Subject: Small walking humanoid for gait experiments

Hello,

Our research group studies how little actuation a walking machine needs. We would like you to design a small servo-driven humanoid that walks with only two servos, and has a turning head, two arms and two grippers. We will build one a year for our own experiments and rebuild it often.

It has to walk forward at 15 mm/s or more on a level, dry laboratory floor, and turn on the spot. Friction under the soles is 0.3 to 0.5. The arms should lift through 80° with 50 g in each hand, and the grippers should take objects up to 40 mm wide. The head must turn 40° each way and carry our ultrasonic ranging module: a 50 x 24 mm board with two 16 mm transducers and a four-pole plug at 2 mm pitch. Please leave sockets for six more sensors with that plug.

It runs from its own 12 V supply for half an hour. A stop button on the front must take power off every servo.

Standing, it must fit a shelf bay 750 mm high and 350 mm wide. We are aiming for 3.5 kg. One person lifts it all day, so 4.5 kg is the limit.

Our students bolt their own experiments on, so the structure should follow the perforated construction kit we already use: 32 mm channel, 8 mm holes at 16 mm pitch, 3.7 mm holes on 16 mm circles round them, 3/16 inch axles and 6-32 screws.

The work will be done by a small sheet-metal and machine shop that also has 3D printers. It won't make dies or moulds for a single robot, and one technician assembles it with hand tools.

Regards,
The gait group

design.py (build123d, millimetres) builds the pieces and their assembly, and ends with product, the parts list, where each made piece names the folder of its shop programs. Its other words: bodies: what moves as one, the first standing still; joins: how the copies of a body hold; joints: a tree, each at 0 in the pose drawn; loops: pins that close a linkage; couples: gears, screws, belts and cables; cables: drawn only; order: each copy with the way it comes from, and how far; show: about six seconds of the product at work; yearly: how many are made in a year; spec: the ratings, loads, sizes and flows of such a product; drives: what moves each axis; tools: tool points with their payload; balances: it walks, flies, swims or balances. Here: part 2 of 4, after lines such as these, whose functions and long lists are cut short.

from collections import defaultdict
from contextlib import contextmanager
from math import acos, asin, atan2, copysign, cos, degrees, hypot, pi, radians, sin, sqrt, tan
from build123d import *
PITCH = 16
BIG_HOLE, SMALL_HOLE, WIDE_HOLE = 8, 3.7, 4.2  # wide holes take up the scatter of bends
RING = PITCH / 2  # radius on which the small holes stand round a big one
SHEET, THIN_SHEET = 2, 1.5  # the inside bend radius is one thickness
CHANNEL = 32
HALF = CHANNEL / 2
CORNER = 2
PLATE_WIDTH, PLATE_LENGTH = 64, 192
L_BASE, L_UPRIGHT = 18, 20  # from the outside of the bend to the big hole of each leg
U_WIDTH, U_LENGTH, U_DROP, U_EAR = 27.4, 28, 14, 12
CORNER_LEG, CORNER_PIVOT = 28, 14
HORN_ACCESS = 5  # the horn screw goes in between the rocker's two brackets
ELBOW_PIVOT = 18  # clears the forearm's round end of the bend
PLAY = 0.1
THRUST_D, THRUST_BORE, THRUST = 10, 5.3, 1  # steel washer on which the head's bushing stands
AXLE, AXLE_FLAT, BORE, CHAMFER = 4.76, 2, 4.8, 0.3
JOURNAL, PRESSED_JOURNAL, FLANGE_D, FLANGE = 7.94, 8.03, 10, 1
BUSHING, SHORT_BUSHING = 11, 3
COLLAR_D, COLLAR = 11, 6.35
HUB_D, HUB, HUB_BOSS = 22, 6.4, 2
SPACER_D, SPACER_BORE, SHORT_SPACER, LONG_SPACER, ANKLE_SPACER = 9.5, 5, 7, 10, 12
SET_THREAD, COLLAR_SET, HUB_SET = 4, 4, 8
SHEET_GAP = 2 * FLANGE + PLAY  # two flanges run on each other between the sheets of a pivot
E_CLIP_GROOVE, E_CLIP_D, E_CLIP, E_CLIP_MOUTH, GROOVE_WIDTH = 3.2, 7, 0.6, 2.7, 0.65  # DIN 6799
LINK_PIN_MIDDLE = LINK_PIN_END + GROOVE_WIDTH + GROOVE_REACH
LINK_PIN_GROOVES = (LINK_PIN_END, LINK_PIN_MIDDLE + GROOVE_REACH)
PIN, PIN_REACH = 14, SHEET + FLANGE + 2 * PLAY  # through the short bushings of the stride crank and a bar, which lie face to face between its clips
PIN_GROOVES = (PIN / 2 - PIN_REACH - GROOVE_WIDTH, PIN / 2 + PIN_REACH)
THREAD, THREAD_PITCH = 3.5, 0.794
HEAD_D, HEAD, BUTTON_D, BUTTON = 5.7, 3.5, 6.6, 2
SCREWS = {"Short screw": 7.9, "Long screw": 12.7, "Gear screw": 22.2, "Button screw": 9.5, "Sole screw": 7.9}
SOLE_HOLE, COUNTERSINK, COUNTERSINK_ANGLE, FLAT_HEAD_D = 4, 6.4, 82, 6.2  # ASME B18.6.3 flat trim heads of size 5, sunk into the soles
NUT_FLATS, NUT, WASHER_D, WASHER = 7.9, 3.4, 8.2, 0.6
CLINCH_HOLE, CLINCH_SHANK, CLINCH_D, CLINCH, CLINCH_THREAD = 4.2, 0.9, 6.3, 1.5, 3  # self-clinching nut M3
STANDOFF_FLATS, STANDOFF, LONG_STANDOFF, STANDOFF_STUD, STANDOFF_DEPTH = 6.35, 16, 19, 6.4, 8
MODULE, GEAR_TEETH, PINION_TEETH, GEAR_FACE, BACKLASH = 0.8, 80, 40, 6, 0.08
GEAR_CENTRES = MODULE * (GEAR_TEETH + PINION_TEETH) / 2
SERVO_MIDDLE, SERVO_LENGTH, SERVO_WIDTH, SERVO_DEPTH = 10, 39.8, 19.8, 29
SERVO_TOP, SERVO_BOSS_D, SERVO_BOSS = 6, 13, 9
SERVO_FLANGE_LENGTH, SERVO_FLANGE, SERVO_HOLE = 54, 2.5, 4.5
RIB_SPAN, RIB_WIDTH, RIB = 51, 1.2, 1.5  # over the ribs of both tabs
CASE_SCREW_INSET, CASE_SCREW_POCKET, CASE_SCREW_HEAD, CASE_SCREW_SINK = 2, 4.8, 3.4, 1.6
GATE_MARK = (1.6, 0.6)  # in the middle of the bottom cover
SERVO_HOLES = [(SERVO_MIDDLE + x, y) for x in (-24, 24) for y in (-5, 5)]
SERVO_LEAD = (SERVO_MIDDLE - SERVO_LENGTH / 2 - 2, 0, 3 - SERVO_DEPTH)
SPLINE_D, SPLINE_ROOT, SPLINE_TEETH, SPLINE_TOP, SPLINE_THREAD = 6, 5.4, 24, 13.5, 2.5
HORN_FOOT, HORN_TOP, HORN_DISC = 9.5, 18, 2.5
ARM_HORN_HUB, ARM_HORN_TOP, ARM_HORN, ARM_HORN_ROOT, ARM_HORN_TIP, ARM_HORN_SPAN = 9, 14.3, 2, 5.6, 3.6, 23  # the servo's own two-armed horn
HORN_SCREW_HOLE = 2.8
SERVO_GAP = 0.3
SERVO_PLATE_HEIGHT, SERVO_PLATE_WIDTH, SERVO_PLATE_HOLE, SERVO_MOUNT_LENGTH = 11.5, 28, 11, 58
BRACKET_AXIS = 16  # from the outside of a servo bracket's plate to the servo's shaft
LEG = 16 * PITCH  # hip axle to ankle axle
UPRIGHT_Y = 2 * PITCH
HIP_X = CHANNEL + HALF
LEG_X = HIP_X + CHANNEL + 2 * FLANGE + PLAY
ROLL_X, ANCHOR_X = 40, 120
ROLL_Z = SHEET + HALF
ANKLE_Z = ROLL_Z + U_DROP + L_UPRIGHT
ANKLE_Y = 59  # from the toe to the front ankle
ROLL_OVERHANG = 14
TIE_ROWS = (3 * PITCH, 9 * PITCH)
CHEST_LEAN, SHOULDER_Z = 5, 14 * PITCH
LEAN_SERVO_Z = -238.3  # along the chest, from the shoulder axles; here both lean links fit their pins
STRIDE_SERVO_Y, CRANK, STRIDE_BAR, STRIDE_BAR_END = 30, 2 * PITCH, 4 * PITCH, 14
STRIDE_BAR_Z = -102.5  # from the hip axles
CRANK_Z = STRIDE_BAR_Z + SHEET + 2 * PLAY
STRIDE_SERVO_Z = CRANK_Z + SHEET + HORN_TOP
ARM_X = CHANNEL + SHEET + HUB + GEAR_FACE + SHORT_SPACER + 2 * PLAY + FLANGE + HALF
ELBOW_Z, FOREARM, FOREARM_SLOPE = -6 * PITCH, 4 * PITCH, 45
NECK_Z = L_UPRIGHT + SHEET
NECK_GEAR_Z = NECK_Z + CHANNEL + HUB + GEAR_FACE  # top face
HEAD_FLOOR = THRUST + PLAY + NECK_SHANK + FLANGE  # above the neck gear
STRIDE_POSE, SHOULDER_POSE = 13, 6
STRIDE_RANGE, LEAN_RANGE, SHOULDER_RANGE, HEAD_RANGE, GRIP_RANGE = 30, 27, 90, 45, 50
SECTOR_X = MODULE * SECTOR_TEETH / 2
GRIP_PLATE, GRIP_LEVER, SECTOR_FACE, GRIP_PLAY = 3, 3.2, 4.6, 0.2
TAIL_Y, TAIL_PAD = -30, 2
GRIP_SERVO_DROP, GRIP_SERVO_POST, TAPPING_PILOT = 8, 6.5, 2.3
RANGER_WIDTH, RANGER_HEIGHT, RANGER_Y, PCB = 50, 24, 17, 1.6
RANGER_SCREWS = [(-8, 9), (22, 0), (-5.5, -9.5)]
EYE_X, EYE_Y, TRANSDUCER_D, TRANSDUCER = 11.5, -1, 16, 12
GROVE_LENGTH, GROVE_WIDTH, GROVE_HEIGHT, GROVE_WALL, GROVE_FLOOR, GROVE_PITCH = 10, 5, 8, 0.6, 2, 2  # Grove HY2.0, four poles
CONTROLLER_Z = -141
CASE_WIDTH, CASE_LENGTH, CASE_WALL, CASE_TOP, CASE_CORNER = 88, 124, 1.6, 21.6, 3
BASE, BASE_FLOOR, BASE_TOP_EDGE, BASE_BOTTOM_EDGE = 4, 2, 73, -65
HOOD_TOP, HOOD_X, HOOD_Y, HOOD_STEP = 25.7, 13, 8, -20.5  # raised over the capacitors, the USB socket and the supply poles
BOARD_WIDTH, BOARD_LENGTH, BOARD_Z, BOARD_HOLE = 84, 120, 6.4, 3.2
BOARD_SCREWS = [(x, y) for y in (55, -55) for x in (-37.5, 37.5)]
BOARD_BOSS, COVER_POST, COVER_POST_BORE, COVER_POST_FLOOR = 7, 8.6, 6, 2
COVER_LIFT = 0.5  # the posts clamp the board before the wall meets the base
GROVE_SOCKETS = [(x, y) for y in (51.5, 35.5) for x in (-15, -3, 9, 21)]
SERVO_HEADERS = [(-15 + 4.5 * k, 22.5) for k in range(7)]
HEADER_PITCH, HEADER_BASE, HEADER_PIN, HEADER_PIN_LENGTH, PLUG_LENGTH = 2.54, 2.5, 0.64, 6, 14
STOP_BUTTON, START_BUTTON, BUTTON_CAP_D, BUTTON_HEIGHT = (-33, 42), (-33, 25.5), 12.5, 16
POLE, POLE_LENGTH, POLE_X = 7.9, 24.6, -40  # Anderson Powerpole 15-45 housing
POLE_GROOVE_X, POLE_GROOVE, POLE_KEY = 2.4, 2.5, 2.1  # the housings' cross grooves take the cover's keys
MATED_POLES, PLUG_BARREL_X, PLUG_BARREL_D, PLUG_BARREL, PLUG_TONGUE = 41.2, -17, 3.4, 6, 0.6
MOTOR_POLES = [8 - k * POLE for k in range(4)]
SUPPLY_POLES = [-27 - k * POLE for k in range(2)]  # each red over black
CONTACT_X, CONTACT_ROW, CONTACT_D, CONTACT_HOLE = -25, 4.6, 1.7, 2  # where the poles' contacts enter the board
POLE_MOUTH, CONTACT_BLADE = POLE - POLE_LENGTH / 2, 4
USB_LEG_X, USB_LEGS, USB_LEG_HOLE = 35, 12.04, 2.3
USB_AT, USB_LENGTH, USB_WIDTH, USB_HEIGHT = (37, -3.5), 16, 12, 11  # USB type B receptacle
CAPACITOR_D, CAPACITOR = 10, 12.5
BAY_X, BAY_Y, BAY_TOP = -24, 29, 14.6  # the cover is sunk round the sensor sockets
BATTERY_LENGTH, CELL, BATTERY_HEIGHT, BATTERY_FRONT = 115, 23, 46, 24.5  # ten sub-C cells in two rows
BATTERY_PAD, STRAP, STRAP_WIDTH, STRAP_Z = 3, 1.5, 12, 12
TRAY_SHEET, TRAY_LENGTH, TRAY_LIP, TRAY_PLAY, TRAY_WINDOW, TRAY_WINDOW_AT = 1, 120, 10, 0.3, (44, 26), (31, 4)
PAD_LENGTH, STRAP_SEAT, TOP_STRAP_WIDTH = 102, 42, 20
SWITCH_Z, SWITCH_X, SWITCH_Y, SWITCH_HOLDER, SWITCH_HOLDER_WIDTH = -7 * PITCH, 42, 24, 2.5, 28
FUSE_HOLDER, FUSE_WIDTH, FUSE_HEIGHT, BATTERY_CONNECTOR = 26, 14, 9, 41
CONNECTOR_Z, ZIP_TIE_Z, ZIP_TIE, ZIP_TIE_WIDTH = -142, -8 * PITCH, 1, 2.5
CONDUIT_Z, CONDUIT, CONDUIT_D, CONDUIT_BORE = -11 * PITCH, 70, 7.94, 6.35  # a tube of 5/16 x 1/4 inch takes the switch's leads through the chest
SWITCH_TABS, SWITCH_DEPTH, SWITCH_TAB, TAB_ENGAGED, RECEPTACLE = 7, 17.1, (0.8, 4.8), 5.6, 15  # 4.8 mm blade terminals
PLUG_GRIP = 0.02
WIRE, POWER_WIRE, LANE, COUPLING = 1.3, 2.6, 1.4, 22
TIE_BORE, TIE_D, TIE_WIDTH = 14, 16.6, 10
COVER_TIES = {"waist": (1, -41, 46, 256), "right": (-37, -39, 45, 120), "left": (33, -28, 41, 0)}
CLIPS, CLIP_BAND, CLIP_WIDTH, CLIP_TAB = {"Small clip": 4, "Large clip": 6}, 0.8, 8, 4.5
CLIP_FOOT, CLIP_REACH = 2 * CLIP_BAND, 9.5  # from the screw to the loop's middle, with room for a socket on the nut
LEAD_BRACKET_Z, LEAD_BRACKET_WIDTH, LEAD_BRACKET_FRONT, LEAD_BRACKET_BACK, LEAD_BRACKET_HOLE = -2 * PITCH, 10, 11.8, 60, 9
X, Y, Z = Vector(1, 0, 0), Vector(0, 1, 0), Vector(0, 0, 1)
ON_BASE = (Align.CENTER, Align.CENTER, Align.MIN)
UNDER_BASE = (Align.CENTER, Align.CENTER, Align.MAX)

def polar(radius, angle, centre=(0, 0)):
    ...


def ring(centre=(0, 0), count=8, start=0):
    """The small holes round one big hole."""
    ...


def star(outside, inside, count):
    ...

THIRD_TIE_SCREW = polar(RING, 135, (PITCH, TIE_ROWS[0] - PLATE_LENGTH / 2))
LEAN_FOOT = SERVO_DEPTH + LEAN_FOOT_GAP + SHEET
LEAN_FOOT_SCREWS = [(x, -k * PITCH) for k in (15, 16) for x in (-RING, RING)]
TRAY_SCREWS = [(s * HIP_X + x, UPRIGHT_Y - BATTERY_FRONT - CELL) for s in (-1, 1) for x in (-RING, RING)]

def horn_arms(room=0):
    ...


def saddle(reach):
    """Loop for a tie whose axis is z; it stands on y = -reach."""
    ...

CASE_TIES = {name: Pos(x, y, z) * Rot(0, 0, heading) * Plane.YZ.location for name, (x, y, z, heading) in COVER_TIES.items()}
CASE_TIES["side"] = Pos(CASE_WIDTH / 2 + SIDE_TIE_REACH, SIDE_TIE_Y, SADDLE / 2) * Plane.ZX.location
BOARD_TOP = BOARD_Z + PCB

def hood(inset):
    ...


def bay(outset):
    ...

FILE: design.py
def make_controller_cover():
    room, gap, rim = CASE_TOP - CASE_WALL, 0.5, BASE + COVER_LIFT
    with BuildPart() as part:
        with BuildSketch(Plane.XY.offset(rim)):
            RectangleRounded(CASE_WIDTH, CASE_LENGTH, CASE_CORNER)
        extrude(amount=CASE_TOP - rim)
        fillet(part.edges().group_by(Axis.Z)[-1], 1)
        extrude(Pos(0, 0, rim) * hood(0), amount=HOOD_TOP - rim)
        fillet(part.edges().group_by(Axis.Z)[-1], 1)
        extrude(Pos(0, 0, BAY_TOP) * bay(0), amount=CASE_TOP, mode=Mode.SUBTRACT)
        with BuildPart(mode=Mode.SUBTRACT):
            with BuildSketch(Plane.XY.offset(BASE)):
                RectangleRounded(CASE_WIDTH - 2 * CASE_WALL, CASE_LENGTH - 2 * CASE_WALL, CASE_CORNER - CASE_WALL)
            extrude(amount=room - BASE)
            extrude(Pos(0, 0, BASE) * hood(CASE_WALL), amount=HOOD_TOP - CASE_WALL - BASE)
            extrude(Pos(0, 0, BAY_TOP - CASE_WALL) * bay(CASE_WALL), amount=CASE_TOP, mode=Mode.SUBTRACT)
        for x, y in BOARD_SCREWS:
            top = HOOD_TOP if y < HOOD_STEP else BAY_TOP if x > BAY_X else CASE_TOP
            with Locations((x, y, BOARD_TOP)):
                Cylinder(COVER_POST / 2, top - CASE_WALL - BOARD_TOP, align=ON_BASE)
            with Locations((x, y, top)):
                CounterBoreHole(BOARD_HOLE / 2, COVER_POST_BORE / 2, top - BOARD_TOP - COVER_POST_FLOOR)
        with BuildSketch(Plane.XY.offset(BOARD_TOP)):  # windows for the sockets, the servo plugs and the buttons
            with Locations(*GROVE_SOCKETS):
                RectangleRounded(GROVE_WIDTH + 2 * gap, GROVE_LENGTH + 2 * gap, gap)
            (x0, y), (x1, _) = SERVO_HEADERS[0], SERVO_HEADERS[-1]
            with Locations(((x0 + x1) / 2, y)):
                RectangleRounded(x1 - x0 + RING, 3 * HEADER_PITCH + 2, 1)
            with Locations(STOP_BUTTON, START_BUTTON):
                Circle(BUTTON_CAP_D / 2 + gap)
        extrude(amount=CASE_TOP - BOARD_TOP, mode=Mode.SUBTRACT)
        for name, (_, _, height, _) in COVER_TIES.items():
            with Locations(CASE_TIES[name]):
                add(saddle(height - HOOD_TOP))
        # notches for the power connectors; a key in their grooves holds them down and takes the force of plugging
        for poles, tiers, top in ((MOTOR_POLES, 1, CASE_TOP), (SUPPLY_POLES, 2, HOOD_TOP)):
            middle, width, high = (poles[0] + poles[-1]) / 2, len(poles) * POLE, BOARD_TOP + tiers * POLE
            with Locations((POLE_X, middle, 0)):
                Box(POLE_LENGTH, width + 2 * SERVO_GAP, high + SERVO_GAP, align=ON_BASE, mode=Mode.SUBTRACT)
            with BuildSketch(Plane.XZ.offset(-middle)), Locations((POLE_X + POLE_GROOVE_X, high)):
                Circle(POLE_KEY / 2)
                Rectangle(POLE_KEY, top - CASE_WALL - high, align=(Align.CENTER, Align.MIN))
            extrude(amount=width / 2, both=True)
        with Locations(USB_AT):
            Box(USB_LENGTH, USB_WIDTH + 2 * gap, BOARD_TOP + USB_HEIGHT + gap, align=ON_BASE, mode=Mode.SUBTRACT)
    return part.part


def make_controller_board():
    with BuildPart() as part:
        with BuildSketch():
            RectangleRounded(BOARD_WIDTH, BOARD_LENGTH, CORNER)
        extrude(amount=PCB)
        with Locations(*BOARD_SCREWS):
            Hole(BOARD_HOLE / 2)
        with Locations(*[(CONTACT_X, y) for y in SUPPLY_POLES + MOTOR_POLES], *[(CONTACT_X + CONTACT_ROW, y) for y in SUPPLY_POLES]):
            Hole(CONTACT_HOLE / 2)
        with Locations((USB_LEG_X, USB_AT[1])), GridLocations(0, USB_LEGS, 1, 2):
            Hole(USB_LEG_HOLE / 2)
    return part.part


def make_battery_pad():
    # lifts the pack clear of the screw heads in its tray
    with BuildPart() as part:
        with BuildSketch():
            RectangleRounded(PAD_LENGTH, STRAP_SEAT, CORNER)
            with Locations(*TRAY_SCREWS[1:3]):
                Circle(BIG_HOLE / 2, mode=Mode.SUBTRACT)
        extrude(amount=BATTERY_PAD)
    return part.part


# ================================================================ bought pieces
def shank(diameter, length):
    with BuildPart() as part:
        Cylinder(diameter / 2, length, align=UNDER_BASE)
        chamfer(part.edges().sort_by(Axis.Z)[0], 0.12 * diameter)
    return part.part


def socket_screw(diameter, length, head_d, head, key, edge=0.3):
    with BuildPart() as part:
        Cylinder(head_d / 2, head, align=ON_BASE)
        chamfer(part.edges().sort_by(Axis.Z)[-1], edge)
        add(shank(diameter, length))
        with BuildSketch(Plane.XY.offset(head)):
            RegularPolygon(key / 2, 6, major_radius=False)
        extrude(amount=-0.55 * head, mode=Mode.SUBTRACT)
    return part.part


def pan_screw(diameter, length, head_d, head):
    with BuildPart() as part:
        Cylinder(head_d / 2, head, align=ON_BASE)
        fillet(part.edges().sort_by(Axis.Z)[-1], 0.55 * head)
        add(shank(diameter, length))
        with BuildSketch(Plane.XY.offset(head)):
            for angle in (0, 90):
                Rectangle(diameter, 0.25 * diameter, rotation=angle)
        extrude(amount=-0.55 * head, mode=Mode.SUBTRACT)
    return part.part


def make_kit_screw(name):
    if name == "Button screw":
        return socket_screw(THREAD, SCREWS[name], BUTTON_D, BUTTON, 2, edge=1.3)
    return socket_screw(THREAD, SCREWS[name], HEAD_D, HEAD, 2.8)


def cone_depth(wide, narrow):
    return (wide - narrow) / 2 / tan(radians(COUNTERSINK_ANGLE / 2))


def make_sole_screw():
    with BuildPart() as part:
        Cone(THREAD / 2, FLAT_HEAD_D / 2, cone_depth(FLAT_HEAD_D, THREAD), align=UNDER_BASE)
        add(shank(THREAD, SCREWS["Sole screw"]))
        with BuildSketch():
            for angle in (0, 90):
                Rectangle(THREAD, 0.25 * THREAD, rotation=angle)
        extrude(amount=-1, mode=Mode.SUBTRACT)
    return part.part


def make_set_screw(length):
    with BuildPart() as part:
        add(shank(SET_THREAD, length))
        with BuildSketch():
            RegularPolygon(1, 6, major_radius=False)
        extrude(amount=-0.39 * length, mode=Mode.SUBTRACT)
    return part.part


def make_kep_nut(flats, washer):
    with BuildPart() as part:
        with BuildSketch():
            Polygon(*star(washer, washer - 1, 8), align=None)
        extrude(amount=WASHER)
        with BuildSketch(Plane.XY.offset(WASHER)):
            RegularPolygon(flats / 2, 6, major_radius=False)
        extrude(amount=NUT - WASHER)
        Hole(THREAD / 2)
    return part.part


def make_thrust_washer():
    with BuildPart() as part:
        Cylinder(THRUST_D / 2, THRUST, align=ON_BASE)
        Hole(THRUST_BORE / 2)
    return part.part


def make_e_clip():
    """Its mouth is at +x."""
    with BuildPart() as part:
        with BuildSketch():
            Circle(E_CLIP_D / 2)
            Circle(E_CLIP_GROOVE / 2, mode=Mode.SUBTRACT)
            Rectangle(E_CLIP_D, E_CLIP_MOUTH, align=(Align.MIN, Align.CENTER), mode=Mode.SUBTRACT)
        extrude(amount=E_CLIP)
    return part.part


def make_clinch_nut():
    with BuildPart() as part:
        Cylinder(CLINCH_D / 2, CLINCH, align=ON_BASE)
        Cylinder(CLINCH_HOLE / 2, CLINCH_SHANK, align=UNDER_BASE)
        Hole(CLINCH_THREAD / 2)
    return part.part


def make_standoff(length):
    with BuildPart() as part:
        with BuildSketch():
            RegularPolygon(STANDOFF_FLATS / 2, 6, major_radius=False)
        extrude(amount=length)
        add(shank(THREAD, STANDOFF_STUD))
        with Locations((0, 0, length)):
            Hole(THREAD / 2, STANDOFF_DEPTH)
    return part.part


def make_servo_case():
    with BuildPart() as part:
        with BuildSketch(Plane.XY.offset(-SERVO_DEPTH)):
            with Locations((SERVO_MIDDLE, 0)):
                RectangleRounded(SERVO_LENGTH, SERVO_WIDTH, 1.5)
        extrude(amount=SERVO_DEPTH)
        chamfer(part.edges().group_by(Axis.Z)[0], 1)
        for seam in (5 - SERVO_DEPTH, -2 * SERVO_FLANGE):
            with BuildSketch(Plane.XY.offset(seam)):
                with Locations((SERVO_MIDDLE, 0)):
                    Rectangle(SERVO_LENGTH, SERVO_WIDTH)
                    RectangleRounded(SERVO_LENGTH - 0.5, SERVO_WIDTH - 0.5, 1.25, mode=Mode.SUBTRACT)
            extrude(amount=0.3, mode=Mode.SUBTRACT)
        with BuildSketch():
            with Locations((SERVO_MIDDLE, 0)):
                RectangleRounded(SERVO_FLANGE_LENGTH, SERVO_WIDTH - 1, 1.5)
            with Locations(*SERVO_HOLES):
                Circle(SERVO_HOLE / 2, mode=Mode.SUBTRACT)
        extrude(amount=-SERVO_FLANGE)
        with BuildSketch():
            with Locations((SERVO_MIDDLE, 0)):
                RectangleRounded(SERVO_LENGTH, SERVO_WIDTH, 1.5)
        extrude(amount=SERVO_TOP)
        with BuildSketch(Plane.XZ), Locations((SERVO_MIDDLE, 0)):
            Polygon((-RIB_SPAN / 2, 0), (RIB_SPAN / 2, 0), (SERVO_LENGTH / 2, RIB), (-SERVO_LENGTH / 2, RIB), align=None)
        extrude(amount=RIB_WIDTH / 2, both=True)
        Cylinder(SERVO_BOSS_D / 2, SERVO_BOSS, align=ON_BASE)
        Cylinder(SPLINE_D / 2 + PLAY / 2, SERVO_BOSS, align=ON_BASE, mode=Mode.SUBTRACT)
        with Locations((SERVO_MIDDLE, 0, CASE_SCREW_SINK - SERVO_DEPTH)):  # the four case screws, in open corners
            with GridLocations(SERVO_LENGTH - 2 * CASE_SCREW_INSET, SERVO_WIDTH - 2 * CASE_SCREW_INSET, 2, 2):
                Cylinder(CASE_SCREW_POCKET / 2, CASE_SCREW_SINK, align=UNDER_BASE, mode=Mode.SUBTRACT)
                Cylinder(CASE_SCREW_HEAD / 2, 0.8 * CASE_SCREW_SINK, align=UNDER_BASE)
                with Locations((0, 0, -CASE_SCREW_SINK)):
                    for angle in (0, 90):
                        Box(2, 0.5, CASE_SCREW_SINK, rotation=(0, 0, angle), mode=Mode.SUBTRACT)
        with Locations((SERVO_MIDDLE, 0, -SERVO_DEPTH)):
            Cylinder(GATE_MARK[0] / 2, GATE_MARK[1], align=ON_BASE, mode=Mode.SUBTRACT)
        with Locations(SERVO_LEAD):
            Box(2, 6, 3, align=(Align.MIN, Align.CENTER, Align.CENTER))
    return part.part


def make_servo_output():
    with BuildPart() as part:
        with Locations((0, 0, PLAY)):
            Cylinder(SPLINE_D / 2, SERVO_BOSS, align=ON_BASE)
        with BuildSketch(Plane.XY.offset(SERVO_BOSS)):
            Polygon(*star(SPLINE_D, SPLINE_ROOT, SPLINE_TEETH), align=None)
        extrude(amount=SPLINE_TOP - SERVO_BOSS)
        with Locations((0, 0, SPLINE_TOP)):
            Hole(SPLINE_THREAD / 2, 7)
    return part.part


def make_servo_horn():
    """It stands where it does on the servo."""
    with BuildPart() as part:
        with Locations((0, 0, HORN_TOP)):
            Cylinder(HUB_D / 2, HORN_DISC, align=UNDER_BASE)
            Cylinder(4.5, HORN_TOP - HORN_FOOT, align=UNDER_BASE)
            CounterBoreHole(HORN_SCREW_HOLE / 2, HORN_ACCESS / 2, HORN_DISC)
        with Locations(*ring(count=4)):
            Hole(SMALL_HOLE / 2, HORN_TOP)
        with BuildSketch():
            Polygon(*star(SPLINE_D, SPLINE_ROOT, SPLINE_TEETH), align=None)
        extrude(amount=SPLINE_TOP, mode=Mode.SUBTRACT)
    return part.part


def make_gripper_horn():
    """It stands where it does on the servo."""
    with BuildPart() as part:
        extrude(Pos(0, 0, ARM_HORN_TOP) * horn_arms(), amount=-ARM_HORN)
        with Locations((0, 0, HORN_FOOT)):
            Cylinder(ARM_HORN_HUB / 2, ARM_HORN_TOP - HORN_FOOT, align=ON_BASE)
        Hole(HORN_SCREW_HOLE / 2)
        with BuildSketch():
            Polygon(*star(SPLINE_D, SPLINE_ROOT, SPLINE_TEETH), align=None)
        extrude(amount=SPLINE_TOP, mode=Mode.SUBTRACT)
    return part.part


def make_ranger_board():
    with BuildPart() as part:
        with BuildSketch():
            RectangleRounded(RANGER_WIDTH, RANGER_HEIGHT, 1)
            with Locations(*RANGER_SCREWS):
                Circle(1.2, mode=Mode.SUBTRACT)
        extrude(amount=PCB)
    return part.part


def make_transducer():
    with BuildPart() as part:
        Cylinder(TRANSDUCER_D / 2, TRANSDUCER, align=ON_BASE)
        fillet(part.edges().sort_by(Axis.Z)[-1], 0.6)
        with Locations((0, 0, TRANSDUCER)):
            Hole(TRANSDUCER_D / 2 - 1.5, 2)
    return part.part


def make_transducer_mesh():
    with BuildPart() as part:
        Cylinder(TRANSDUCER_D / 2 - 1.5, 1, align=ON_BASE)
    return part.part


def make_grove_socket():
    with BuildPart() as part:
        Box(GROVE_WIDTH, GROVE_LENGTH, GROVE_HEIGHT, align=ON_BASE)
        with Locations((0, 0, GROVE_FLOOR)):
            Box(GROVE_WIDTH - 2 * GROVE_WALL, GROVE_LENGTH - 2 * GROVE_WALL, GROVE_HEIGHT, align=ON_BASE, mode=Mode.SUBTRACT)
            Box(GROVE_WIDTH, GROVE_LENGTH / 2, GROVE_HEIGHT, align=(Align.MIN, Align.CENTER, Align.MIN), mode=Mode.SUBTRACT)
    return part.part


def make_ranger_socket():
    """It lies on its side, with four legs bent down to the board."""
    with BuildPart() as part:
        add(make_grove_socket())
        with GridLocations(0, GROVE_PITCH, 1, 4):
            Box(GROVE_WIDTH / 2, GROVE_WALL, GROVE_FLOOR, align=(Align.MIN, Align.CENTER, Align.MAX))
    return part.part


def make_grove_plug():
    with BuildPart() as part:
        Box(GROVE_WIDTH - 2 * GROVE_WALL + PLUG_GRIP, GROVE_LENGTH - 2 * GROVE_WALL + PLUG_GRIP, GROVE_HEIGHT, align=ON_BASE)
        Box(GROVE_WIDTH / 2, GROVE_LENGTH / 2, GROVE_HEIGHT, align=(Align.MIN, Align.CENTER, Align.MIN))  # key
    return part.part


def make_servo_header():
    with BuildPart() as part:
        Box(HEADER_PITCH, 3 * HEADER_PITCH, HEADER_BASE, align=ON_BASE)
        with GridLocations(0, HEADER_PITCH, 1, 3):
            Box(HEADER_PIN, HEADER_PIN, HEADER_BASE + HEADER_PIN_LENGTH, align=ON_BASE)
    return part.part


def make_servo_plug():
    with BuildPart() as part:
        Box(HEADER_PITCH, 3 * HEADER_PITCH, PLUG_LENGTH, align=ON_BASE)
        chamfer(part.edges().filter_by(Axis.Z).group_by(Axis.X)[0], 0.5)  # key
        with GridLocations(0, HEADER_PITCH, 1, 3):
            Box(HEADER_PIN - PLUG_GRIP, HEADER_PIN - PLUG_GRIP, HEADER_PIN_LENGTH, align=ON_BASE, mode=Mode.SUBTRACT)
        with Locations((0, 0, PLUG_LENGTH)), GridLocations(0, HEADER_PITCH, 1, 3):
            Hole(WIRE / 2 + PLAY, PLUG_LENGTH - HEADER_PIN_LENGTH + 1)
    return part.part


def make_push_button():
    with BuildPart() as part:
        Box(12, 12, 4, align=ON_BASE)
        Cylinder(BUTTON_CAP_D / 2, BUTTON_HEIGHT - 4, align=ON_BASE)
        Box(8, 8, BUTTON_HEIGHT, align=ON_BASE)
        fillet(part.edges().group_by(Axis.Z)[-1], 0.8)
    return part.part


def make_power_pole():
    with BuildPart() as part:
        Box(POLE_LENGTH, POLE, POLE, align=ON_BASE)
        chamfer(part.edges().filter_by(Axis.X), 0.4)
        with Locations((-POLE_LENGTH / 2, 0, POLE / 2)):
            Box(2 * POLE, POLE - 2, POLE - 3, mode=Mode.SUBTRACT)
        with BuildSketch(Plane.YZ), Locations((0, POLE / 2)):
            Circle(CONTACT_D / 2)
        extrude(amount=POLE_LENGTH, both=True, mode=Mode.SUBTRACT)
        with BuildSketch(Plane.XZ), Locations((POLE_GROOVE_X, 0), (POLE_GROOVE_X, POLE)):
            Circle(POLE_GROOVE / 2)
        extrude(amount=POLE, both=True, mode=Mode.SUBTRACT)
    return part.part


def make_plug_pole():
    mouth, end, ahead = -POLE_LENGTH / 2, POLE_LENGTH / 2 - MATED_POLES, (Align.MIN, Align.CENTER, Align.CENTER)
    with BuildPart() as part:
        with Locations((end, 0, POLE / 2)):
            Box(mouth - end, POLE, POLE, align=ahead)
            chamfer(part.edges().filter_by(Axis.X), 0.4)
            Box(POLE_MOUTH - 2 * PLAY - end, POLE - 2 + PLUG_GRIP, POLE - 3, align=ahead)
        with BuildSketch(Plane.YZ.offset(PLUG_BARREL_X)), Locations((0, POLE / 2)):
            Circle(PLUG_BARREL_D / 2)
        extrude(amount=-POLE_LENGTH, mode=Mode.SUBTRACT)
        with Locations((PLUG_BARREL_X, 0, POLE / 2)):
            Box(POLE_LENGTH, CONTACT_BLADE + 2 * PLAY, CONTACT_HOLE + 2 * PLUG_TONGUE, align=ahead, mode=Mode.SUBTRACT)
    return part.part


def make_plug_contact():
    """A crimp barrel, and a tongue that lies on the blade of the board's contact."""
    with BuildPart() as part:
        with BuildSketch(Plane.YZ.offset(PLUG_BARREL_X)), Locations((0, POLE / 2)):
            Circle(PLUG_BARREL_D / 2)
        extrude(amount=-PLUG_BARREL)
        with Locations((PLUG_BARREL_X, 0, (POLE + CONTACT_HOLE) / 2)):
            Box(POLE_MOUTH - PLUG_TONGUE - PLUG_BARREL_X, CONTACT_BLADE, PLUG_TONGUE, align=(Align.MIN, Align.CENTER, Align.MIN))
    return part.part


def make_pole_contact(level):
    """From the mouth of a pole in the lower (0) or upper (1) tier down through the board."""
    height, leg = (level + 0.5) * POLE, CONTACT_X + level * CONTACT_ROW - POLE_X
    with BuildPart() as part:
        with BuildLine(Plane.XZ) as path:
            FilletPolyline((POLE_MOUTH, height), (leg, height), (leg, -PCB - 1), radius=CONTACT_D)
        with BuildSketch(Plane.YZ.offset(POLE_MOUTH)), Locations((0, height)):
            Circle(CONTACT_D / 2)
        sweep(path=path.line)
        with Locations((POLE_MOUTH, 0, height)):  # the blade keeps the housing on
            Box(CONTACT_BLADE, CONTACT_BLADE, CONTACT_HOLE, align=(Align.MAX, Align.CENTER, Align.CENTER))
    return part.part


def make_battery_connector():
    with BuildPart() as part:
        Box(POLE, 2 * POLE, BATTERY_CONNECTOR, align=ON_BASE)
        chamfer(part.edges().filter_by(Axis.Z), 0.4)
    return part.part


def make_fuse_holder():
    with BuildPart() as part:
        Box(FUSE_WIDTH, FUSE_HEIGHT, FUSE_HOLDER, align=ON_BASE)
        fillet(part.edges().filter_by(Axis.Z), CORNER)
    return part.part


def make_usb_socket():
    with BuildPart() as part:
        Box(USB_LENGTH, USB_WIDTH, USB_HEIGHT, align=ON_BASE)
        with BuildSketch(Plane.YZ.offset(USB_LENGTH / 2)):
            with Locations((0, USB_HEIGHT / 2)):
                Rectangle(8.5, 7.8)
                Rectangle(5.6, 3.2, mode=Mode.SUBTRACT)
        extrude(amount=-9, mode=Mode.SUBTRACT)
    return part.part


def make_capacitor():
    with BuildPart() as part:
        Cylinder(CAPACITOR_D / 2, CAPACITOR, align=ON_BASE)
        fillet(part.edges().filter_by(GeomType.CIRCLE), 0.7)
        with Locations((0, 0, CAPACITOR)):
            Hole(CAPACITOR_D / 2 - 1.5, 0.3)
    return part.part


def make_battery():
    with BuildPart() as part:
        with BuildSketch():
            with GridLocations(CELL, CELL, 5, 2):
                Circle(CELL / 2)
            RectangleRounded(BATTERY_LENGTH - 3, 2 * CELL - 3, CELL / 2)
        extrude(amount=BATTERY_HEIGHT)
    return part.part


def band(half, thickness, width):
    """A closed strap; half gives the corners of its inside at x > 0."""
    with BuildPart() as part:
        with BuildSketch():
            inside = Polygon(*half, *[(-x, y) for x, y in reversed(half)], align=None)
            offset(amount=thickness)
            add(inside, mode=Mode.SUBTRACT)
        extrude(amount=width)
    return part.part


def make_battery_strap():
    """Round the pack and both of its brackets, and taut over the chest's edges; y as on the hips."""
    outside, r, back = HIP_X + HALF, CELL / 2, BATTERY_FRONT + 2 * CELL
    cell = (BATTERY_LENGTH / 2 - r, back - r)
    chest = HALF / cos(radians(CHEST_LEAN)) + (HALF + STRAP_Z + STRAP_WIDTH) * tan(radians(CHEST_LEAN)) + STRAP
    return band([(CHANNEL, chest), (outside - SHEET, UPRIGHT_Y - HALF), (outside, UPRIGHT_Y - HALF), (outside, UPRIGHT_Y + HALF),
                 *[polar(r / cos(radians(8)), angle, cell) for angle in (34, 50, 66, 82)], (TOP_STRAP_WIDTH / 2, back + STRAP)], STRAP, STRAP_WIDTH)

def make_top_strap():
    # under the tray and over the pack and its fuse holder
    floor = TRAY_SHEET + BATTERY_PAD
    return band([(STRAP_SEAT / 2, 0), (CELL, floor), (CELL, floor + BATTERY_HEIGHT), (FUSE_WIDTH / 2 - CORNER / 2, floor + BATTERY_HEIGHT + FUSE_HEIGHT)], STRAP, TOP_STRAP_WIDTH)


def make_zip_tie():
    # through two holes of the chest, round the robot's half of the battery connector and the right gripper's lead
    return band([(POLE, -SHEET), (POLE, POLE), (1.5 * WIRE, POLE + WIRE)], ZIP_TIE, ZIP_TIE_WIDTH)


def make_conduit():
    with BuildPart() as part:
        Cylinder(CONDUIT_D / 2, CONDUIT)
        Hole(CONDUIT_BORE / 2)
    return part.part


def clip_radius(name):
    return CLIPS[name] / 2 + CLIP_BAND


def make_clip(name):
    """The screw passes at the origin; the loop lies toward +x, its axis along y."""
    radius = clip_radius(name)
    with BuildPart() as part:
        with BuildSketch(Plane.XZ):
            with Locations((-CLIP_TAB, 0)):
                Rectangle(CLIP_TAB + CLIP_REACH, CLIP_FOOT, align=Align.MIN)
            with Locations((CLIP_REACH, radius)):
                Circle(radius)
                Circle(radius - CLIP_BAND, mode=Mode.SUBTRACT)
        extrude(amount=CLIP_WIDTH / 2, both=True)
        fillet(part.edges().filter_by(Axis.Z).group_by(Axis.X)[0], CLIP_WIDTH / 3)
        Hole(SMALL_HOLE / 2)
    return part.part


def make_rocker_switch():
    with BuildPart() as part:
        Box(19, 12.7, 11, align=UNDER_BASE)
        with GridLocations(SWITCH_TABS, 0, 2, 1):
            Box(*SWITCH_TAB, SWITCH_DEPTH, align=UNDER_BASE)
        Box(21, 15, 2, align=ON_BASE)
        with BuildSketch(Plane.XZ):
            Polygon((-8.3, 2), (8.3, 2), (8.3, 5.1), (-8.3, 3), align=None)
        extrude(amount=5, both=True)
    return part.part


def make_receptacle():
    """Its mouth is at z = 0."""
    with BuildPart() as part:
        Box(3, 6.8, RECEPTACLE / 2, align=UNDER_BASE)
        with Locations((0, 0, -RECEPTACLE / 2)):
            Cylinder(POWER_WIRE / 2 + 0.9, RECEPTACLE / 2, align=UNDER_BASE)
        Box(SWITCH_TAB[0] - PLUG_GRIP, SWITCH_TAB[1] + 2 * PLAY, TAB_ENGAGED, align=UNDER_BASE, mode=Mode.SUBTRACT)
    return part.part


def make_cable_tie():
    with BuildPart() as part:
        Cylinder(TIE_D / 2, TIE_WIDTH)
        Hole(TIE_BORE / 2)
    return part.part


def make_coupling():
    with BuildPart() as part:
        Box(HEADER_PITCH, 3 * HEADER_PITCH, COUPLING, align=ON_BASE)
        with Locations((0, 0, COUPLING / 4)):
            Box(4, 10, COUPLING * 0.6, align=ON_BASE)
    return part.part


def solve(miss, low, high):
    for _ in range(40):
        middle = (low + high) / 2
        low, high = (middle, high) if miss(middle) * miss(low) > 0 else (low, middle)
    return middle


def seat(at, z=Z, x=None):
    z = Vector(z)
    return Plane(origin=at, z_dir=z, x_dir=x if x is not None else Y if abs(z.X) > 0.9 else X).location


def spot(frame, point):
    return (frame * Pos(Vector(point))).position


def aim(frame, way):
    return spot(frame, way) - frame.position


SIDES = {-1: "right", 1: "left"}
CRANK_PINS = {s: polar(s * CRANK, STRIDE_POSE, (0, STRIDE_SERVO_Y)) for s in SIDES}
BAR_PINS = {s: (s * HIP_X, y - sqrt(STRIDE_BAR**2 - (s * HIP_X - x) ** 2)) for s, (x, y) in CRANK_PINS.items()}
SWING = {s: degrees(asin((BAR_PINS[s][1] + UPRIGHT_Y) / (LEG / 2))) for s in SIDES}
PELVIS = Pos(0, 0, ANKLE_Z + LEG * cos(radians(min(SWING.values(), key=abs))))
CHEST = PELVIS * Rot(-CHEST_LEAN, 0, 0) * Pos(0, 0, SHOULDER_Z)  # origin between the shoulder axles
LEAN_SERVO = CHEST * seat((0, -HALF - LEAN_FOOT, LEAN_SERVO_Z), -Y, -Z)
STRIDE_SERVO = PELVIS * seat((0, STRIDE_SERVO_Y, STRIDE_SERVO_Z), -Z, -Y)
HEAD_FRAME = CHEST * Pos(0, 0, NECK_GEAR_Z)
HEAD_SERVO = HEAD_FRAME * seat((0, GEAR_CENTRES, HORN_TOP), -Z, -X)
SENSOR = HEAD_FRAME * seat((0, -HALF - LONG_STANDOFF, HEAD_FLOOR + HALF), -Y, X)
CONTROLLER = CHEST * seat((0, -HALF, CONTROLLER_Z), -Y, X)
SWITCH = CHEST * seat((SWITCH_X, SWITCH_Y, SWITCH_Z), Y, Z)
TRAY = PELVIS * Pos(0, BATTERY_FRONT + CELL, HALF + SHEET)
BATTERY = TRAY * Pos(0, 0, TRAY_SHEET + BATTERY_PAD)
FUSE = BATTERY * seat((FUSE_HOLDER / 2, 0, BATTERY_HEIGHT + FUSE_HEIGHT / 2), -X)
CONNECTOR = CHEST * Pos(-CHANNEL - POLE / 2, 0, CONNECTOR_Z)
RECEPTACLES = [SWITCH * Pos(s * SWITCH_TABS / 2, 0, TAB_ENGAGED - SWITCH_DEPTH) for s in SIDES]
INLET = [CONTROLLER * Pos(POLE_X, SUPPLY_POLES[0], BOARD_TOP + tier * POLE) for tier in (0, 1)]
ARM = CHEST * Rot(SHOULDER_POSE, 0, 0)
ELBOW_Y = -HALF - SHEET - ELBOW_PIVOT
WRIST = Vector(0, *polar(FOREARM, 180 + FOREARM_SLOPE, (ELBOW_Y, ELBOW_Z)))
FOREARM_WAY = Vector(0, *polar(1, 180 + FOREARM_SLOPE))
FOREARM_X = ARM_X + HALF - SHEET  # outer face
GRIPPERS = {-1: ARM * seat(WRIST + (SHEET + U_WIDTH / 2 - FOREARM_X, TAIL_Y, U_DROP + TAIL_PAD), Z, -X),
            1: ARM * seat(WRIST + X * (FOREARM_X + GRIP_PLATE) - FOREARM_WAY * TAIL_Y, -X, FOREARM_WAY.cross(-X))}
GRIP_SERVO = seat((SECTOR_X, 0, -GRIP_SERVO_DROP), Z, -X)
TIES = {**{name: CONTROLLER * frame for name, frame in CASE_TIES.items()},
        **{name: CHEST * seat(at, way, Vector(way).cross(Y)) for name, at, way in (("belly", (4.5, -59, -145), (0, -1, -6)), ("hip", (-9, -54, -203), (-2, 2, -3)))}}


def shoulder_servo(s):
    return ARM * seat((s * (ARM_X + HALF + LONG_STANDOFF + SERVO_PLATE_HEIGHT), 0, -GEAR_CENTRES), -s * X, Z)


def hung(s, drop):
    """Level frame that the uprights of one side carry, so far below the hips."""
    return PELVIS * Pos(0, *polar(drop, SWING[s] - 90))


def foot(s):
    """Origin under the toe's edge, on the middle plane."""
    return hung(s, LEG) * Pos(0, -UPRIGHT_Y - ANKLE_Y, -ANKLE_Z)


def rocker(angle):
    return CHEST * Pos(0, -HALF - LEAN_FOOT - HORN_TOP - SHEET, LEAN_SERVO_Z) * Rot(0, angle, 0)


TOE_PIN = Vector(0, SHEET + SHEET_GAP / 2 - L_BASE, U_DROP + L_UPRIGHT)


def top_pin(s):
    return Vector(s * L_BASE, L_UPRIGHT + SHEET_GAP / 2, 0)


def knuckles(s, angle):
    """Frames of the knuckles at the toe and at the rocker, pitched with the lean link between them."""
    toe, top = foot(s) * Pos(s * ANCHOR_X, HALF, ROLL_Z), rocker(angle) * Pos(s * (CHANNEL + SHEET_GAP), -CORNER_PIVOT, 0)
    rise = top.position - toe.position
    pitch = degrees(atan2(rise.Y, rise.Z) + asin((top_pin(s).Y - TOE_PIN.Y) / hypot(rise.Y, rise.Z)))
    return toe * Rot(-pitch, 0, 0), top * Rot(CHEST_LEAN - pitch, 0, 0)


def link_span(s, angle):
    toe, top = knuckles(s, angle)
    return (spot(top, top_pin(s)) - spot(toe, TOE_PIN)).length


LEAN_POSE = solve(lambda angle: link_span(1, angle) - link_span(-1, angle), -5, 5)
ROCKER = rocker(LEAN_POSE)

# ================================================================ assembly: each copy's place, body and way in
PLACES, BODIES = defaultdict(list), defaultdict(list, torso=[])
JOINS, JOINTS, LOOPS, COUPLES, DRIVES, TOOLS, CABLES, GROUPS, STEPS = [], [], [], [], [], [], [], [], [[]]
LEAD_CLIPS = {}
OUT = 400  # a move that takes a piece clear of the robot


def numbers(vector):
    return [round(v, 4) for v in vector]


def copy(piece, body, place):
    PLACES[piece].append(place)
    BODIES[body].append(f"{piece}-{len(PLACES[piece])}")
    return BODIES[body][-1]


def step(names, frame, way):
    """The way is given as moves from the place outward."""
    STEPS[-1].append({"put": names, "path": [numbers(aim(frame, move)) for move in way]} if way else {"put": names})


def put(piece, body, frame, at=(0, 0, 0), z=Z, x=None, way=()):
    """One copy, or one at each point of a list, in one step."""
    names = [copy(piece, body, frame * seat(point, z, x)) for point in (at if isinstance(at, list) else [at])]
    step(names, frame, way)
    return names if isinstance(at, list) else names[0]


@contextmanager
def group(name, frame=Location(), way=()):
    STEPS.append([])
    yield
    GROUPS.append({"group": name, "steps": STEPS.pop()})
    step([f"@{name}"], frame, way)


def leaving(way, short, then=None):
    """Straight out, or a short way back and then aside."""
    return [way * short, then * OUT] if then is not None else [way * OUT]


def pair(centre, way):
    return [Vector(centre) + way * step for step in (-RING, RING)]


def screws(body, frame, points, z, piece="Short screw", out=None):
    put(piece, body, frame, points, z, way=leaving(z, SCREWS[piece] + 0.5, out))


def nuts(body, frame, points, z, out=None, x=None, tip=1, piece="Kep nut"):
    put(piece, body, frame, points, z, x, way=leaving(z, NUT + tip, out))


def bolts(body, frame, points, z, grip=2 * SHEET, piece="Short screw", out=None, nut_out=None, x=None, nut="Kep nut"):
    """Screws whose heads bear at the points and look along z, with their nuts."""
    screws(body, frame, points, z, piece, out)
    nuts(body, frame, [Vector(p) - z * grip for p in points], -z, nut_out, x, SCREWS[piece] - grip - NUT + 0.5, nut)


def sole_bolts(body, frame, points, **more):
    sunk = cone_depth(COUNTERSINK, FLAT_HEAD_D)
    bolts(body, frame, [point + Z * sunk for point in points], -Z, 2 * SHEET - sunk, "Sole screw", x=Y, **more)


def bush(body, frame, at, z, out=None):
    put("Bushing", body, frame, at, z, way=leaving(z, BUSHING - 0.5, out))


def press_in(sheet, body, frame, points, z):
    """Short bushings go into their sheet before it is fitted."""
    JOINS.extend([name, sheet, "press"] for name in put("Short bushing", body, frame, points, z, way=[z * OUT]))


def set_screw(piece, length, body, frame, at, flat):
    put(piece, body, frame, Vector(at) + flat * (AXLE_FLAT + length), flat, way=[flat * OUT])


def collar(body, frame, at, z, flat, out=None, slide=COLLAR + 4):
    put("Collar", body, frame, at, z, flat, way=leaving(z, slide, out))
    set_screw("Collar set screw", COLLAR_SET, body, frame, Vector(at) + z * (COLLAR / 2), flat)


def lock_hub(body, frame, at, z, flat):
    # set screws bear on the axle's flat; they and the screws in the hubs go in with thread locker
    set_screw("Hub set screw", HUB_SET, body, frame, Vector(at) + z * (HUB / 2), flat)


def between(a, b):
    return (a + b).normalized()


def hinge(name, on, moves, frame, at, axis, **more):
    JOINTS.append({"name": name, "type": "hinge", "on": on, "moves": moves, "at": numbers(spot(frame, at)), "axis": numbers(aim(frame, axis)), **more})


def loop(a, b, frame, at, axis, **more):
    LOOPS.append({"between": [a, b], "at": numbers(spot(frame, at)), "axis": numbers(aim(frame, axis)), **more})


def servo(kind, on, output, frame, angle, way):
    names = [copy(f"{kind} case", on, frame), copy(f"{kind} output", output, frame * Rot(0, 0, angle))]
    step(names, frame, way)
    return names


def drive(joint, by, ratio=1, stall=0.59):
    """Half the stall torque may last; gears pass 95% of it."""
    peak = round(stall * (0.95 * ratio if ratio > 1 else 1), 2)
    DRIVES.append({"joint": joint, "by": by, "rated": round(peak / 2, 2), "peak": peak, "speed": 330 / ratio, "brake": False})


def servo_nuts(body, frame, places):
    for ends, aside in ((places[:2], -X), (places[2:], X)):
        nuts(body, frame, [(x, y, -SERVO_FLANGE) for x, y in ends], -Z, aside, Y)


def servo_screws(body, frame, sheet):
    """Through a sheet on the output side of the flange, with the nuts beside the case."""
    screws(body, frame, [(x, y, sheet) for x, y in SERVO_HOLES], Z)
    servo_nuts(body, frame, SERVO_HOLES)


def horn_screw(body, frame):
    put("Horn screw", body, frame, (0, 0, HORN_TOP - HORN_DISC), way=[Z * OUT])


def long_bearing(sheet, body, frame, at, z, oil, backing="Backing ring", piece="Link bushing", thickness=SHEET):
    """The flange lies on the sheet at the point; the journal runs along z, through the sheet and the backing."""
    bearing = put(piece, body, frame, at, -z, way=[-z * OUT])
    JOINS.extend([[bearing, sheet, "press"], [put(backing, body, frame, Vector(at) + z * thickness, z, oil, way=[z * OUT]), bearing, "press"]])


def link_pin(body, frame, middle, z, way, aside, piece="Link pin", to_middle=LINK_PIN_MIDDLE, grooves=LINK_PIN_GROOVES):
    """Its long end looks along z; it goes in from one way, and its clips from aside."""
    start = Vector(middle) - z * to_middle
    pin = put(piece, body, frame, start, z, way=[way * OUT])
    for groove in grooves:
        JOINS.append([put("E-clip", body, frame, start + z * (groove + (GROOVE_WIDTH - E_CLIP) / 2), z, -aside, way=[aside * OUT]), pin, "snap"])


def clip(name, piece, body, frame, at, z, x, out=None):
    """It lies on a face that looks along z, with its loop toward x."""
    put(piece, body, frame, at, z, x, way=leaving(z, SHEET, out))
    LEAD_CLIPS[name] = body, frame * seat(at, z, x) * seat((CLIP_REACH, 0, clip_radius(piece)), Y, X)


# ---------------------------------------------------------------- feet and legs
def build_sole(s):
    body, at = f"{SIDES[s]} foot", foot(s)
    inner = ROLL_X + PITCH
    seam = s * (inner + PLATE_WIDTH / 2)
    put("Foot plate", body, at, (s * inner, PLATE_LENGTH / 2, 0))
    outer = Vector(s * (inner + PLATE_WIDTH), PLATE_LENGTH / 2)
    put("Foot plate", body, at, outer, way=[Z * OUT])
    for y in TIE_ROWS:
        put("Slotted flat" if s > 0 else "Short flat", body, at, (seam, y, SHEET), way=[Z * OUT])
        sole_bolts(body, at, pair((seam, y), X) + [outer + THIRD_TIE_SCREW] * (s < 0 and y == TIE_ROWS[0]))
    put("Short channel", body, at, (s * ANCHOR_X, HALF, SHEET), Z, Y, way=[Z * OUT])
    sole_bolts(body, at, pair((s * ANCHOR_X, HALF), X), nut="Small kep nut")


def build_ankle(s, end, y):
    body, at, flat = f"{SIDES[s]} {end} ankle", foot(s) * Pos(s * ROLL_X, y, ROLL_Z), between(Z, -Y)
    pitch = Vector(s * L_BASE, 0, U_DROP + L_UPRIGHT)
    hub = pitch - s * X * (SHEET + HUB)
    with group(body, at, [-Y * OUT]):
        fork = put("U bracket", body, at, (0, 0, U_DROP), -Z)
        for z in (-Y, Y):
            press_in(fork, body, at, [z * (U_WIDTH / 2)], z)
        put("L bracket", body, at, (0, 0, U_DROP), Z, s * X, way=[Z * OUT])
        bolts(body, at, pair((0, 0, U_DROP + SHEET), X), Z, SHEET + THIN_SHEET)
        put("Hub", body, at, hub, s * X, flat, way=[-s * X * OUT])
        screws(body, at, pair(pitch, Y) + pair(pitch, Z), s * X)  # four, so that the hub bridges the bracket's row of holes
        put("Pivot axle", body, at, hub - s * X * 2, s * X, flat, way=[s * X * OUT])
        lock_hub(body, at, hub, s * X, flat)


def build_roll_axle(s, front, rear):
    """The axle is held by its heel end, and all that it carries is threaded on from the toe."""
    body, roll, reach = f"{SIDES[s]} foot", foot(s) * Pos(s * ROLL_X, 0, ROLL_Z), U_WIDTH / 2 + FLANGE

    def thread_on(piece, y, z):
        put(piece, body, roll, Y * y, z, way=[-Y * OUT])

    def pillow(y):
        thread_on("Bushing", y + HALF, Y)
        put("Short channel", body, roll, (0, y, -HALF), way=[-Y * OUT])
        thread_on("Bushing", y - HALF, -Y)

    put("Roll axle", body, roll, (0, -ROLL_OVERHANG, 0), Y, Z)
    collar(body, roll, (0, PLATE_LENGTH + FLANGE + PLAY, 0), Y, Z)
    pillow(PLATE_LENGTH - HALF)
    thread_on("Bushing", PLATE_LENGTH - CHANNEL - 2 * FLANGE - PLAY, Y)
    thread_on("Long spacer", rear + reach + PLAY, Y)
    build_ankle(s, "rear", rear)
    thread_on("Bushing", rear - reach - PLAY - FLANGE, Y)
    thread_on("Ankle spacer", (front + rear - ANKLE_SPACER) / 2, Y)
    thread_on("Bushing", front + reach + PLAY + FLANGE, -Y)
    build_ankle(s, "front", front)
    thread_on("Bushing", CHANNEL + 2 * FLANGE + PLAY, -Y)
    pillow(HALF)
    collar(body, roll, (0, -FLANGE - PLAY, 0), -Y, Z)


def build_leg(s):
    side, sole = SIDES[s], foot(s)
    ends = {"front": -UPRIGHT_Y, "rear": UPRIGHT_Y}
    roll, outward = sole * Pos(s * ROLL_X, 0, ROLL_Z), s * X
    front, rear = ANKLE_Y, ANKLE_Y + 2 * UPRIGHT_Y
    build_sole(s)
    with group(f"{side} roll axle", sole, [Z * OUT]):
        build_roll_axle(s, front, rear)
    for y in (HALF, PLATE_LENGTH - HALF):
        sole_bolts(f"{side} foot", sole, pair((s * ROLL_X, y), X), nut_out=-outward)
    for end, y in ends.items():
        leg, ankle = f"{side} {end} leg", f"{side} {end} ankle"
        at, low = PELVIS * Pos(s * LEG_X, y, 0) * Rot(SWING[s], 0, 0), hung(s, LEG) * Pos(0, y, 0)
        put("Short spacer", ankle, low, outward * (ROLL_X + L_BASE + PLAY / 2), outward, way=[outward * OUT])
        with group(leg, at, [outward * OUT]):
            upright = put("Leg channel", leg, at, (0, -HALF, -LEG / 2), Y, -Z)
            for z, drops in ((outward, [LEG]), (-outward, [LEG / 2, LEG])):
                press_in(upright, leg, at, [z * HALF - Z * drop for drop in drops], z)
            for z in (outward, -outward):
                bush(leg, at, z * HALF, z)
        collar(ankle, low, outward * (LEG_X + HALF + FLANGE + PLAY), outward, between(Z, -Y))
        hinge(f"{side} {end} hip", "torso", leg, at, (0, 0, 0), X)
        hinge(f"{side} {end} ankle pitch", leg, ankle, at, (0, 0, -LEG), X)
    hinge(f"{side} ankle roll", f"{side} front ankle", f"{side} foot", roll, (0, front, 0), Y)
    loop(f"{side} foot", f"{side} rear ankle", roll, (0, rear, 0), Y)
    # the crossbar, halfway up
    bar, middle = f"{side} crossbar", hung(s, LEG / 2)
    with group(bar, middle, [-outward * OUT]):
        beam = put("Crossbar", bar, middle, (s * HIP_X, 0, HALF), -Z, Y)
        for z in (outward, -outward):
            press_in(beam, bar, middle, [outward * HIP_X + z * HALF + Y * y for y in ends.values()], z)
        long_bearing(beam, bar, middle, (s * HIP_X, -UPRIGHT_Y, HALF), -Z, -Y, thickness=THIN_SHEET)  # for the stride pin; its ring is inside the crossbar
    for end, y in ends.items():
        leg, at = f"{side} {end} leg", middle * Pos(0, y, 0)
        put("Cross axle", leg, at, outward * (LEG_X + HALF + 13), -outward, Z, way=[outward * OUT])
        for x, z in ((LEG_X + HALF + HUB, outward), (HIP_X - HALF - FLANGE - PLAY, -outward)):
            put("Hub", leg, at, outward * x, -outward, Z, way=[z * OUT])
            lock_hub(leg, at, outward * x, -outward, Z)
    hinge(f"{side} crossbar pivot", f"{side} front leg", bar, middle, (s * HIP_X, -UPRIGHT_Y, 0), X)
    loop(f"{side} rear leg", bar, middle, (s * HIP_X, UPRIGHT_Y, 0), X)


def hang_leg(s):
    outward, inner = s * X, HIP_X - HALF - FLANGE - PLAY
    for y in (-UPRIGHT_Y, UPRIGHT_Y):
        at, flat = PELVIS * Pos(0, y, 0), between(Z, Y * (y / UPRIGHT_Y))
        put("Hip axle", "torso", at, outward * (inner - COLLAR - 1), outward, flat, way=[outward * OUT])
        collar("torso", at, outward * inner, -outward, flat, flat, COLLAR + 1.2)
        collar("torso", at, outward * (LEG_X + HALF + FLANGE + PLAY), outward, flat)


# ---------------------------------------------------------------- torso
def fixed_gear(frame, name, grip, out):
    """Hub and large gear, bolted through onto the sheet at z = 0."""
    flat = between(X, Y)
    with group(name, frame, [Z * OUT]):
        put("Hub", "torso", frame, x=flat)
        wheel = put("Large gear", "torso", frame, (0, 0, HUB), way=[Z * OUT])
        screws("torso", frame, pair((0, 0, HUB + GEAR_FACE), X), Z, "Gear screw")
    nuts("torso", frame, pair((0, 0, -grip), X), -Z, out, tip=SCREWS["Gear screw"] - HUB - GEAR_FACE - grip - NUT + 0.5)
    return wheel, flat


def build_torso():
    gears = {}
    halves = [put("Chest channel", "torso", CHEST, (s * HALF, -HALF, -8 * PITCH), Y, -Z, way=[X * OUT] * (s > 0)) for s in SIDES]
    bolts("torso", CHEST, [(SHEET, 0, -k * PITCH - RING) for k in (2, 8, 12)], X, out=Y, nut_out=Y)
    for s, piece in ((-1, "Small clip"), (1, "Large clip")):
        inside = CHANNEL - SHEET - THIN_SHEET
        tab = Vector(s * (inside + LEAD_BRACKET_HOLE), LEAD_BRACKET_BACK, LEAD_BRACKET_Z)
        with group(f"{SIDES[s]} lead bracket", CHEST, [Y * OUT]):
            put("Lead bracket", "torso", CHEST, (s * inside, 0, LEAD_BRACKET_Z), s * X, Y)
            clip(f"{SIDES[s]} back", piece, "torso", CHEST, tab, Y, s * X)
            bolts("torso", CHEST, [tab + Y * CLIP_FOOT], Y, CLIP_FOOT + THIN_SHEET, nut_out=Z)
        bolts("torso", CHEST, pair((s * CHANNEL, 0, LEAD_BRACKET_Z), Y), s * X, SHEET + THIN_SHEET, "Button screw", nut_out=Y, x=Z)
    conduit = put("Conduit", "torso", CHEST, (0, 0, CONDUIT_Z), X, way=[X * OUT])
    JOINS.extend([conduit, channel, "glue"] for channel in halves)
    with group("neck", CHEST, [Z * OUT]):
        put("Short channel", "torso", CHEST, (0, -HALF, NECK_Z + HALF), Y, X)
        put("Slotted flat", "torso", CHEST, (0, 0, L_UPRIGHT), way=[-Z * OUT])
        for s in SIDES:
            put("L bracket", "torso", CHEST, (s * HALF, 0, L_UPRIGHT), -Z, s * X, way=[-Z * OUT])
        bolts("torso", CHEST, pair((0, 0, L_UPRIGHT - SHEET), X), -Z, 3 * SHEET, "Long screw", nut_out=Y)
    neck = CHEST * Pos(0, 0, NECK_Z + CHANNEL) * Rot(0, 0, -45)
    gears[0], flat = fixed_gear(neck, "neck gear", SHEET, between(-X, Y))
    put("Neck axle", "torso", neck, (0, 0, -RING), Z, flat, way=[Z * OUT])
    lock_hub("torso", neck, (0, 0, 0), Z, flat)
    for s in SIDES:
        shoulder = CHEST * seat((s * (CHANNEL + SHEET), 0, 0), s * X, Z)
        gears[s], flat = fixed_gear(shoulder, f"{SIDES[s]} shoulder gear", 2 * SHEET, -s * Y)
        put("Shoulder axle", "torso", shoulder, (0, 0, -5), Z, flat, way=[Z * OUT])
        lock_hub("torso", shoulder, (0, 0, 0), Z, flat)
        with group(f"{SIDES[s]} hip", PELVIS, [s * X * OUT]):
            hip = put("Medium channel", "torso", PELVIS, (s * HIP_X, 0, HALF), -Z, Y)
            for z in (s * X, -s * X):
                press_in(hip, "torso", PELVIS, [s * X * HIP_X + z * HALF + Y * UPRIGHT_Y], z)
        bolts("torso", PELVIS, pair((s * (CHANNEL + SHEET), 0, 0), Y), s * X, out=-Z, nut_out=Y, x=Z)
        for z in (s * X, -s * X):
            bush("torso", PELVIS, s * X * HIP_X + z * HALF - Y * UPRIGHT_Y, z, -Y)
    return gears


def build_stride():
    crank = PELVIS * Pos(0, STRIDE_SERVO_Y, CRANK_Z) * Rot(0, 0, STRIDE_POSE)
    horn = STRIDE_SERVO * Rot(0, 0, 90 - STRIDE_POSE)
    with group("stride servo", PELVIS, [-Z * OUT]):
        put("Stride hanger", "torso", STRIDE_SERVO, (0, 0, THIN_SHEET), -Z)
        by = servo("Stride servo", "torso", "crank", STRIDE_SERVO, 90 - STRIDE_POSE, [-Z * OUT])
        servo_screws("torso", STRIDE_SERVO, THIN_SHEET)
    for s in SIDES:
        bolts("torso", CHEST, pair((s * (CHANNEL + THIN_SHEET), 0, -16 * PITCH), Z), s * X, SHEET + THIN_SHEET, nut_out=Y)
    with group("crank", PELVIS, [-Z * OUT]):
        press_in(put("Long flat", "crank", crank), "crank", crank, [(s * CRANK, 0, SHEET) for s in SIDES], Z)
        for s, side in SIDES.items():
            bar, rear = f"{side} stride bar", Vector(*CRANK_PINS[s]) - BAR_PINS[s]
            at = PELVIS * seat((*BAR_PINS[s], STRIDE_BAR_Z), Z, rear)
            with group(bar, at, [-Z * OUT]):
                press_in(put("Stride bar", bar, at), bar, at, [X * STRIDE_BAR], -Z)
                put("Hub", bar, at, (0, 0, SHEET + HUB), -Z, between(-X, s * Y), way=[Z * OUT])
                screws(bar, at, pair((0, 0, 0), X), -Z)
            link_pin(bar, at, (STRIDE_BAR, 0, SHEET + PLAY), Z, Z, X, "Pin", PIN / 2, PIN_GROOVES)
            loop("crank", bar, at, (STRIDE_BAR, 0, SHEET), Z)
        put("Servo horn", "crank", horn, way=[-Z * OUT])
        bolts("crank", horn, pair((0, 0, HORN_TOP - HORN_DISC), X), -Z, HORN_DISC + SHEET)
    horn_screw("crank", horn)
    hinge("stride", "torso", "crank", crank, (0, 0, 0), Z, range=[-STRIDE_RANGE - STRIDE_POSE, STRIDE_RANGE - STRIDE_POSE])
    drive("stride", by, stall=1.5)  # it also turns the robot, by sliding both soles under its whole weight


def pin_stride_bar(s):
    bar, at = f"{SIDES[s]} stride bar", PELVIS * seat((*BAR_PINS[s], STRIDE_BAR_Z), Z, Vector(*CRANK_PINS[s]) - BAR_PINS[s])
    flat, depth = between(-X, s * Y), 17
    put("Short axle", bar, at, (0, 0, -depth), Z, flat, way=[Z * (depth + 12), -X * OUT])
    lock_hub(bar, at, (0, 0, SHEET + HUB), -Z, flat)
    hinge(f"{SIDES[s]} stride pin", f"{SIDES[s]} crossbar", bar, at, (0, 0, -RING), Z, type="turn-slide", range={"slide": [-2, 2], "turn": [-10, 10]})


def build_lean_servo():
    horn = LEAN_SERVO * Rot(0, 0, 90 - LEAN_POSE)
    # servo and rocker are each bolted up on the bench; the bracket's screws go in from inside the chest
    with group("lean servo", CHEST, [-Y * OUT]):
        bracket = put("Lean servo bracket", "torso", LEAN_SERVO, (2 * SERVO_MIDDLE, BRACKET_AXIS, 0), -Y, -X)
        JOINS.extend([nut, bracket, "press"] for nut in put("Clinch nut", "torso", CHEST, [(x, -HALF - SHEET, z) for x, z in LEAN_FOOT_SCREWS], -Y, way=leaving(-Y, SHEET, Z)))
        by = servo("Lean servo", "torso", "rocker", LEAN_SERVO, 90 - LEAN_POSE, [-Y * OUT])
        bolts("torso", LEAN_SERVO, [(x, y, -SERVO_FLANGE - SHEET) for x, y in SERVO_HOLES], -Z, SERVO_FLANGE + SHEET, x=Y)
    put("Bracket screw", "torso", CHEST, [(x, SHEET - HALF, z) for x, z in LEAN_FOOT_SCREWS], Y, way=[Y * OUT])
    with group("rocker", ROCKER, [-Y * OUT]):
        put("Short flat", "rocker", ROCKER, (0, 0, 0), Y, X)
        for s, side in SIDES.items():
            with group(f"{side} rocker end", ROCKER, [-Y * OUT]):
                end = put("Corner bracket", "rocker", ROCKER, (s * HALF, 0, 0), -Y, s * X)
                long_bearing(end, "rocker", ROCKER, (s * CHANNEL, -CORNER_PIVOT, 0), -s * X, between(Z, -Y))
            bolts("rocker", ROCKER, pair((s * HALF, SHEET, 0), Z), Y)
        put("Servo horn", "rocker", horn, way=[-Z * OUT])
        bolts("rocker", ROCKER, pair((0, SHEET + HORN_DISC, 0), X), Y, HORN_DISC + 2 * SHEET, "Long screw")
    horn_screw("rocker", horn)
    hinge("lean", "torso", "rocker", ROCKER, (0, 0, 0), Y, range=[-LEAN_RANGE, LEAN_RANGE], after={"stride": 0})  # the stride servo holds its place; the links are clear at any stride
    drive("lean", by, stall=2.3)  # in the gait, the lean takes 0.4 N m; pushing off and landing take 1 to 1.5 for a moment
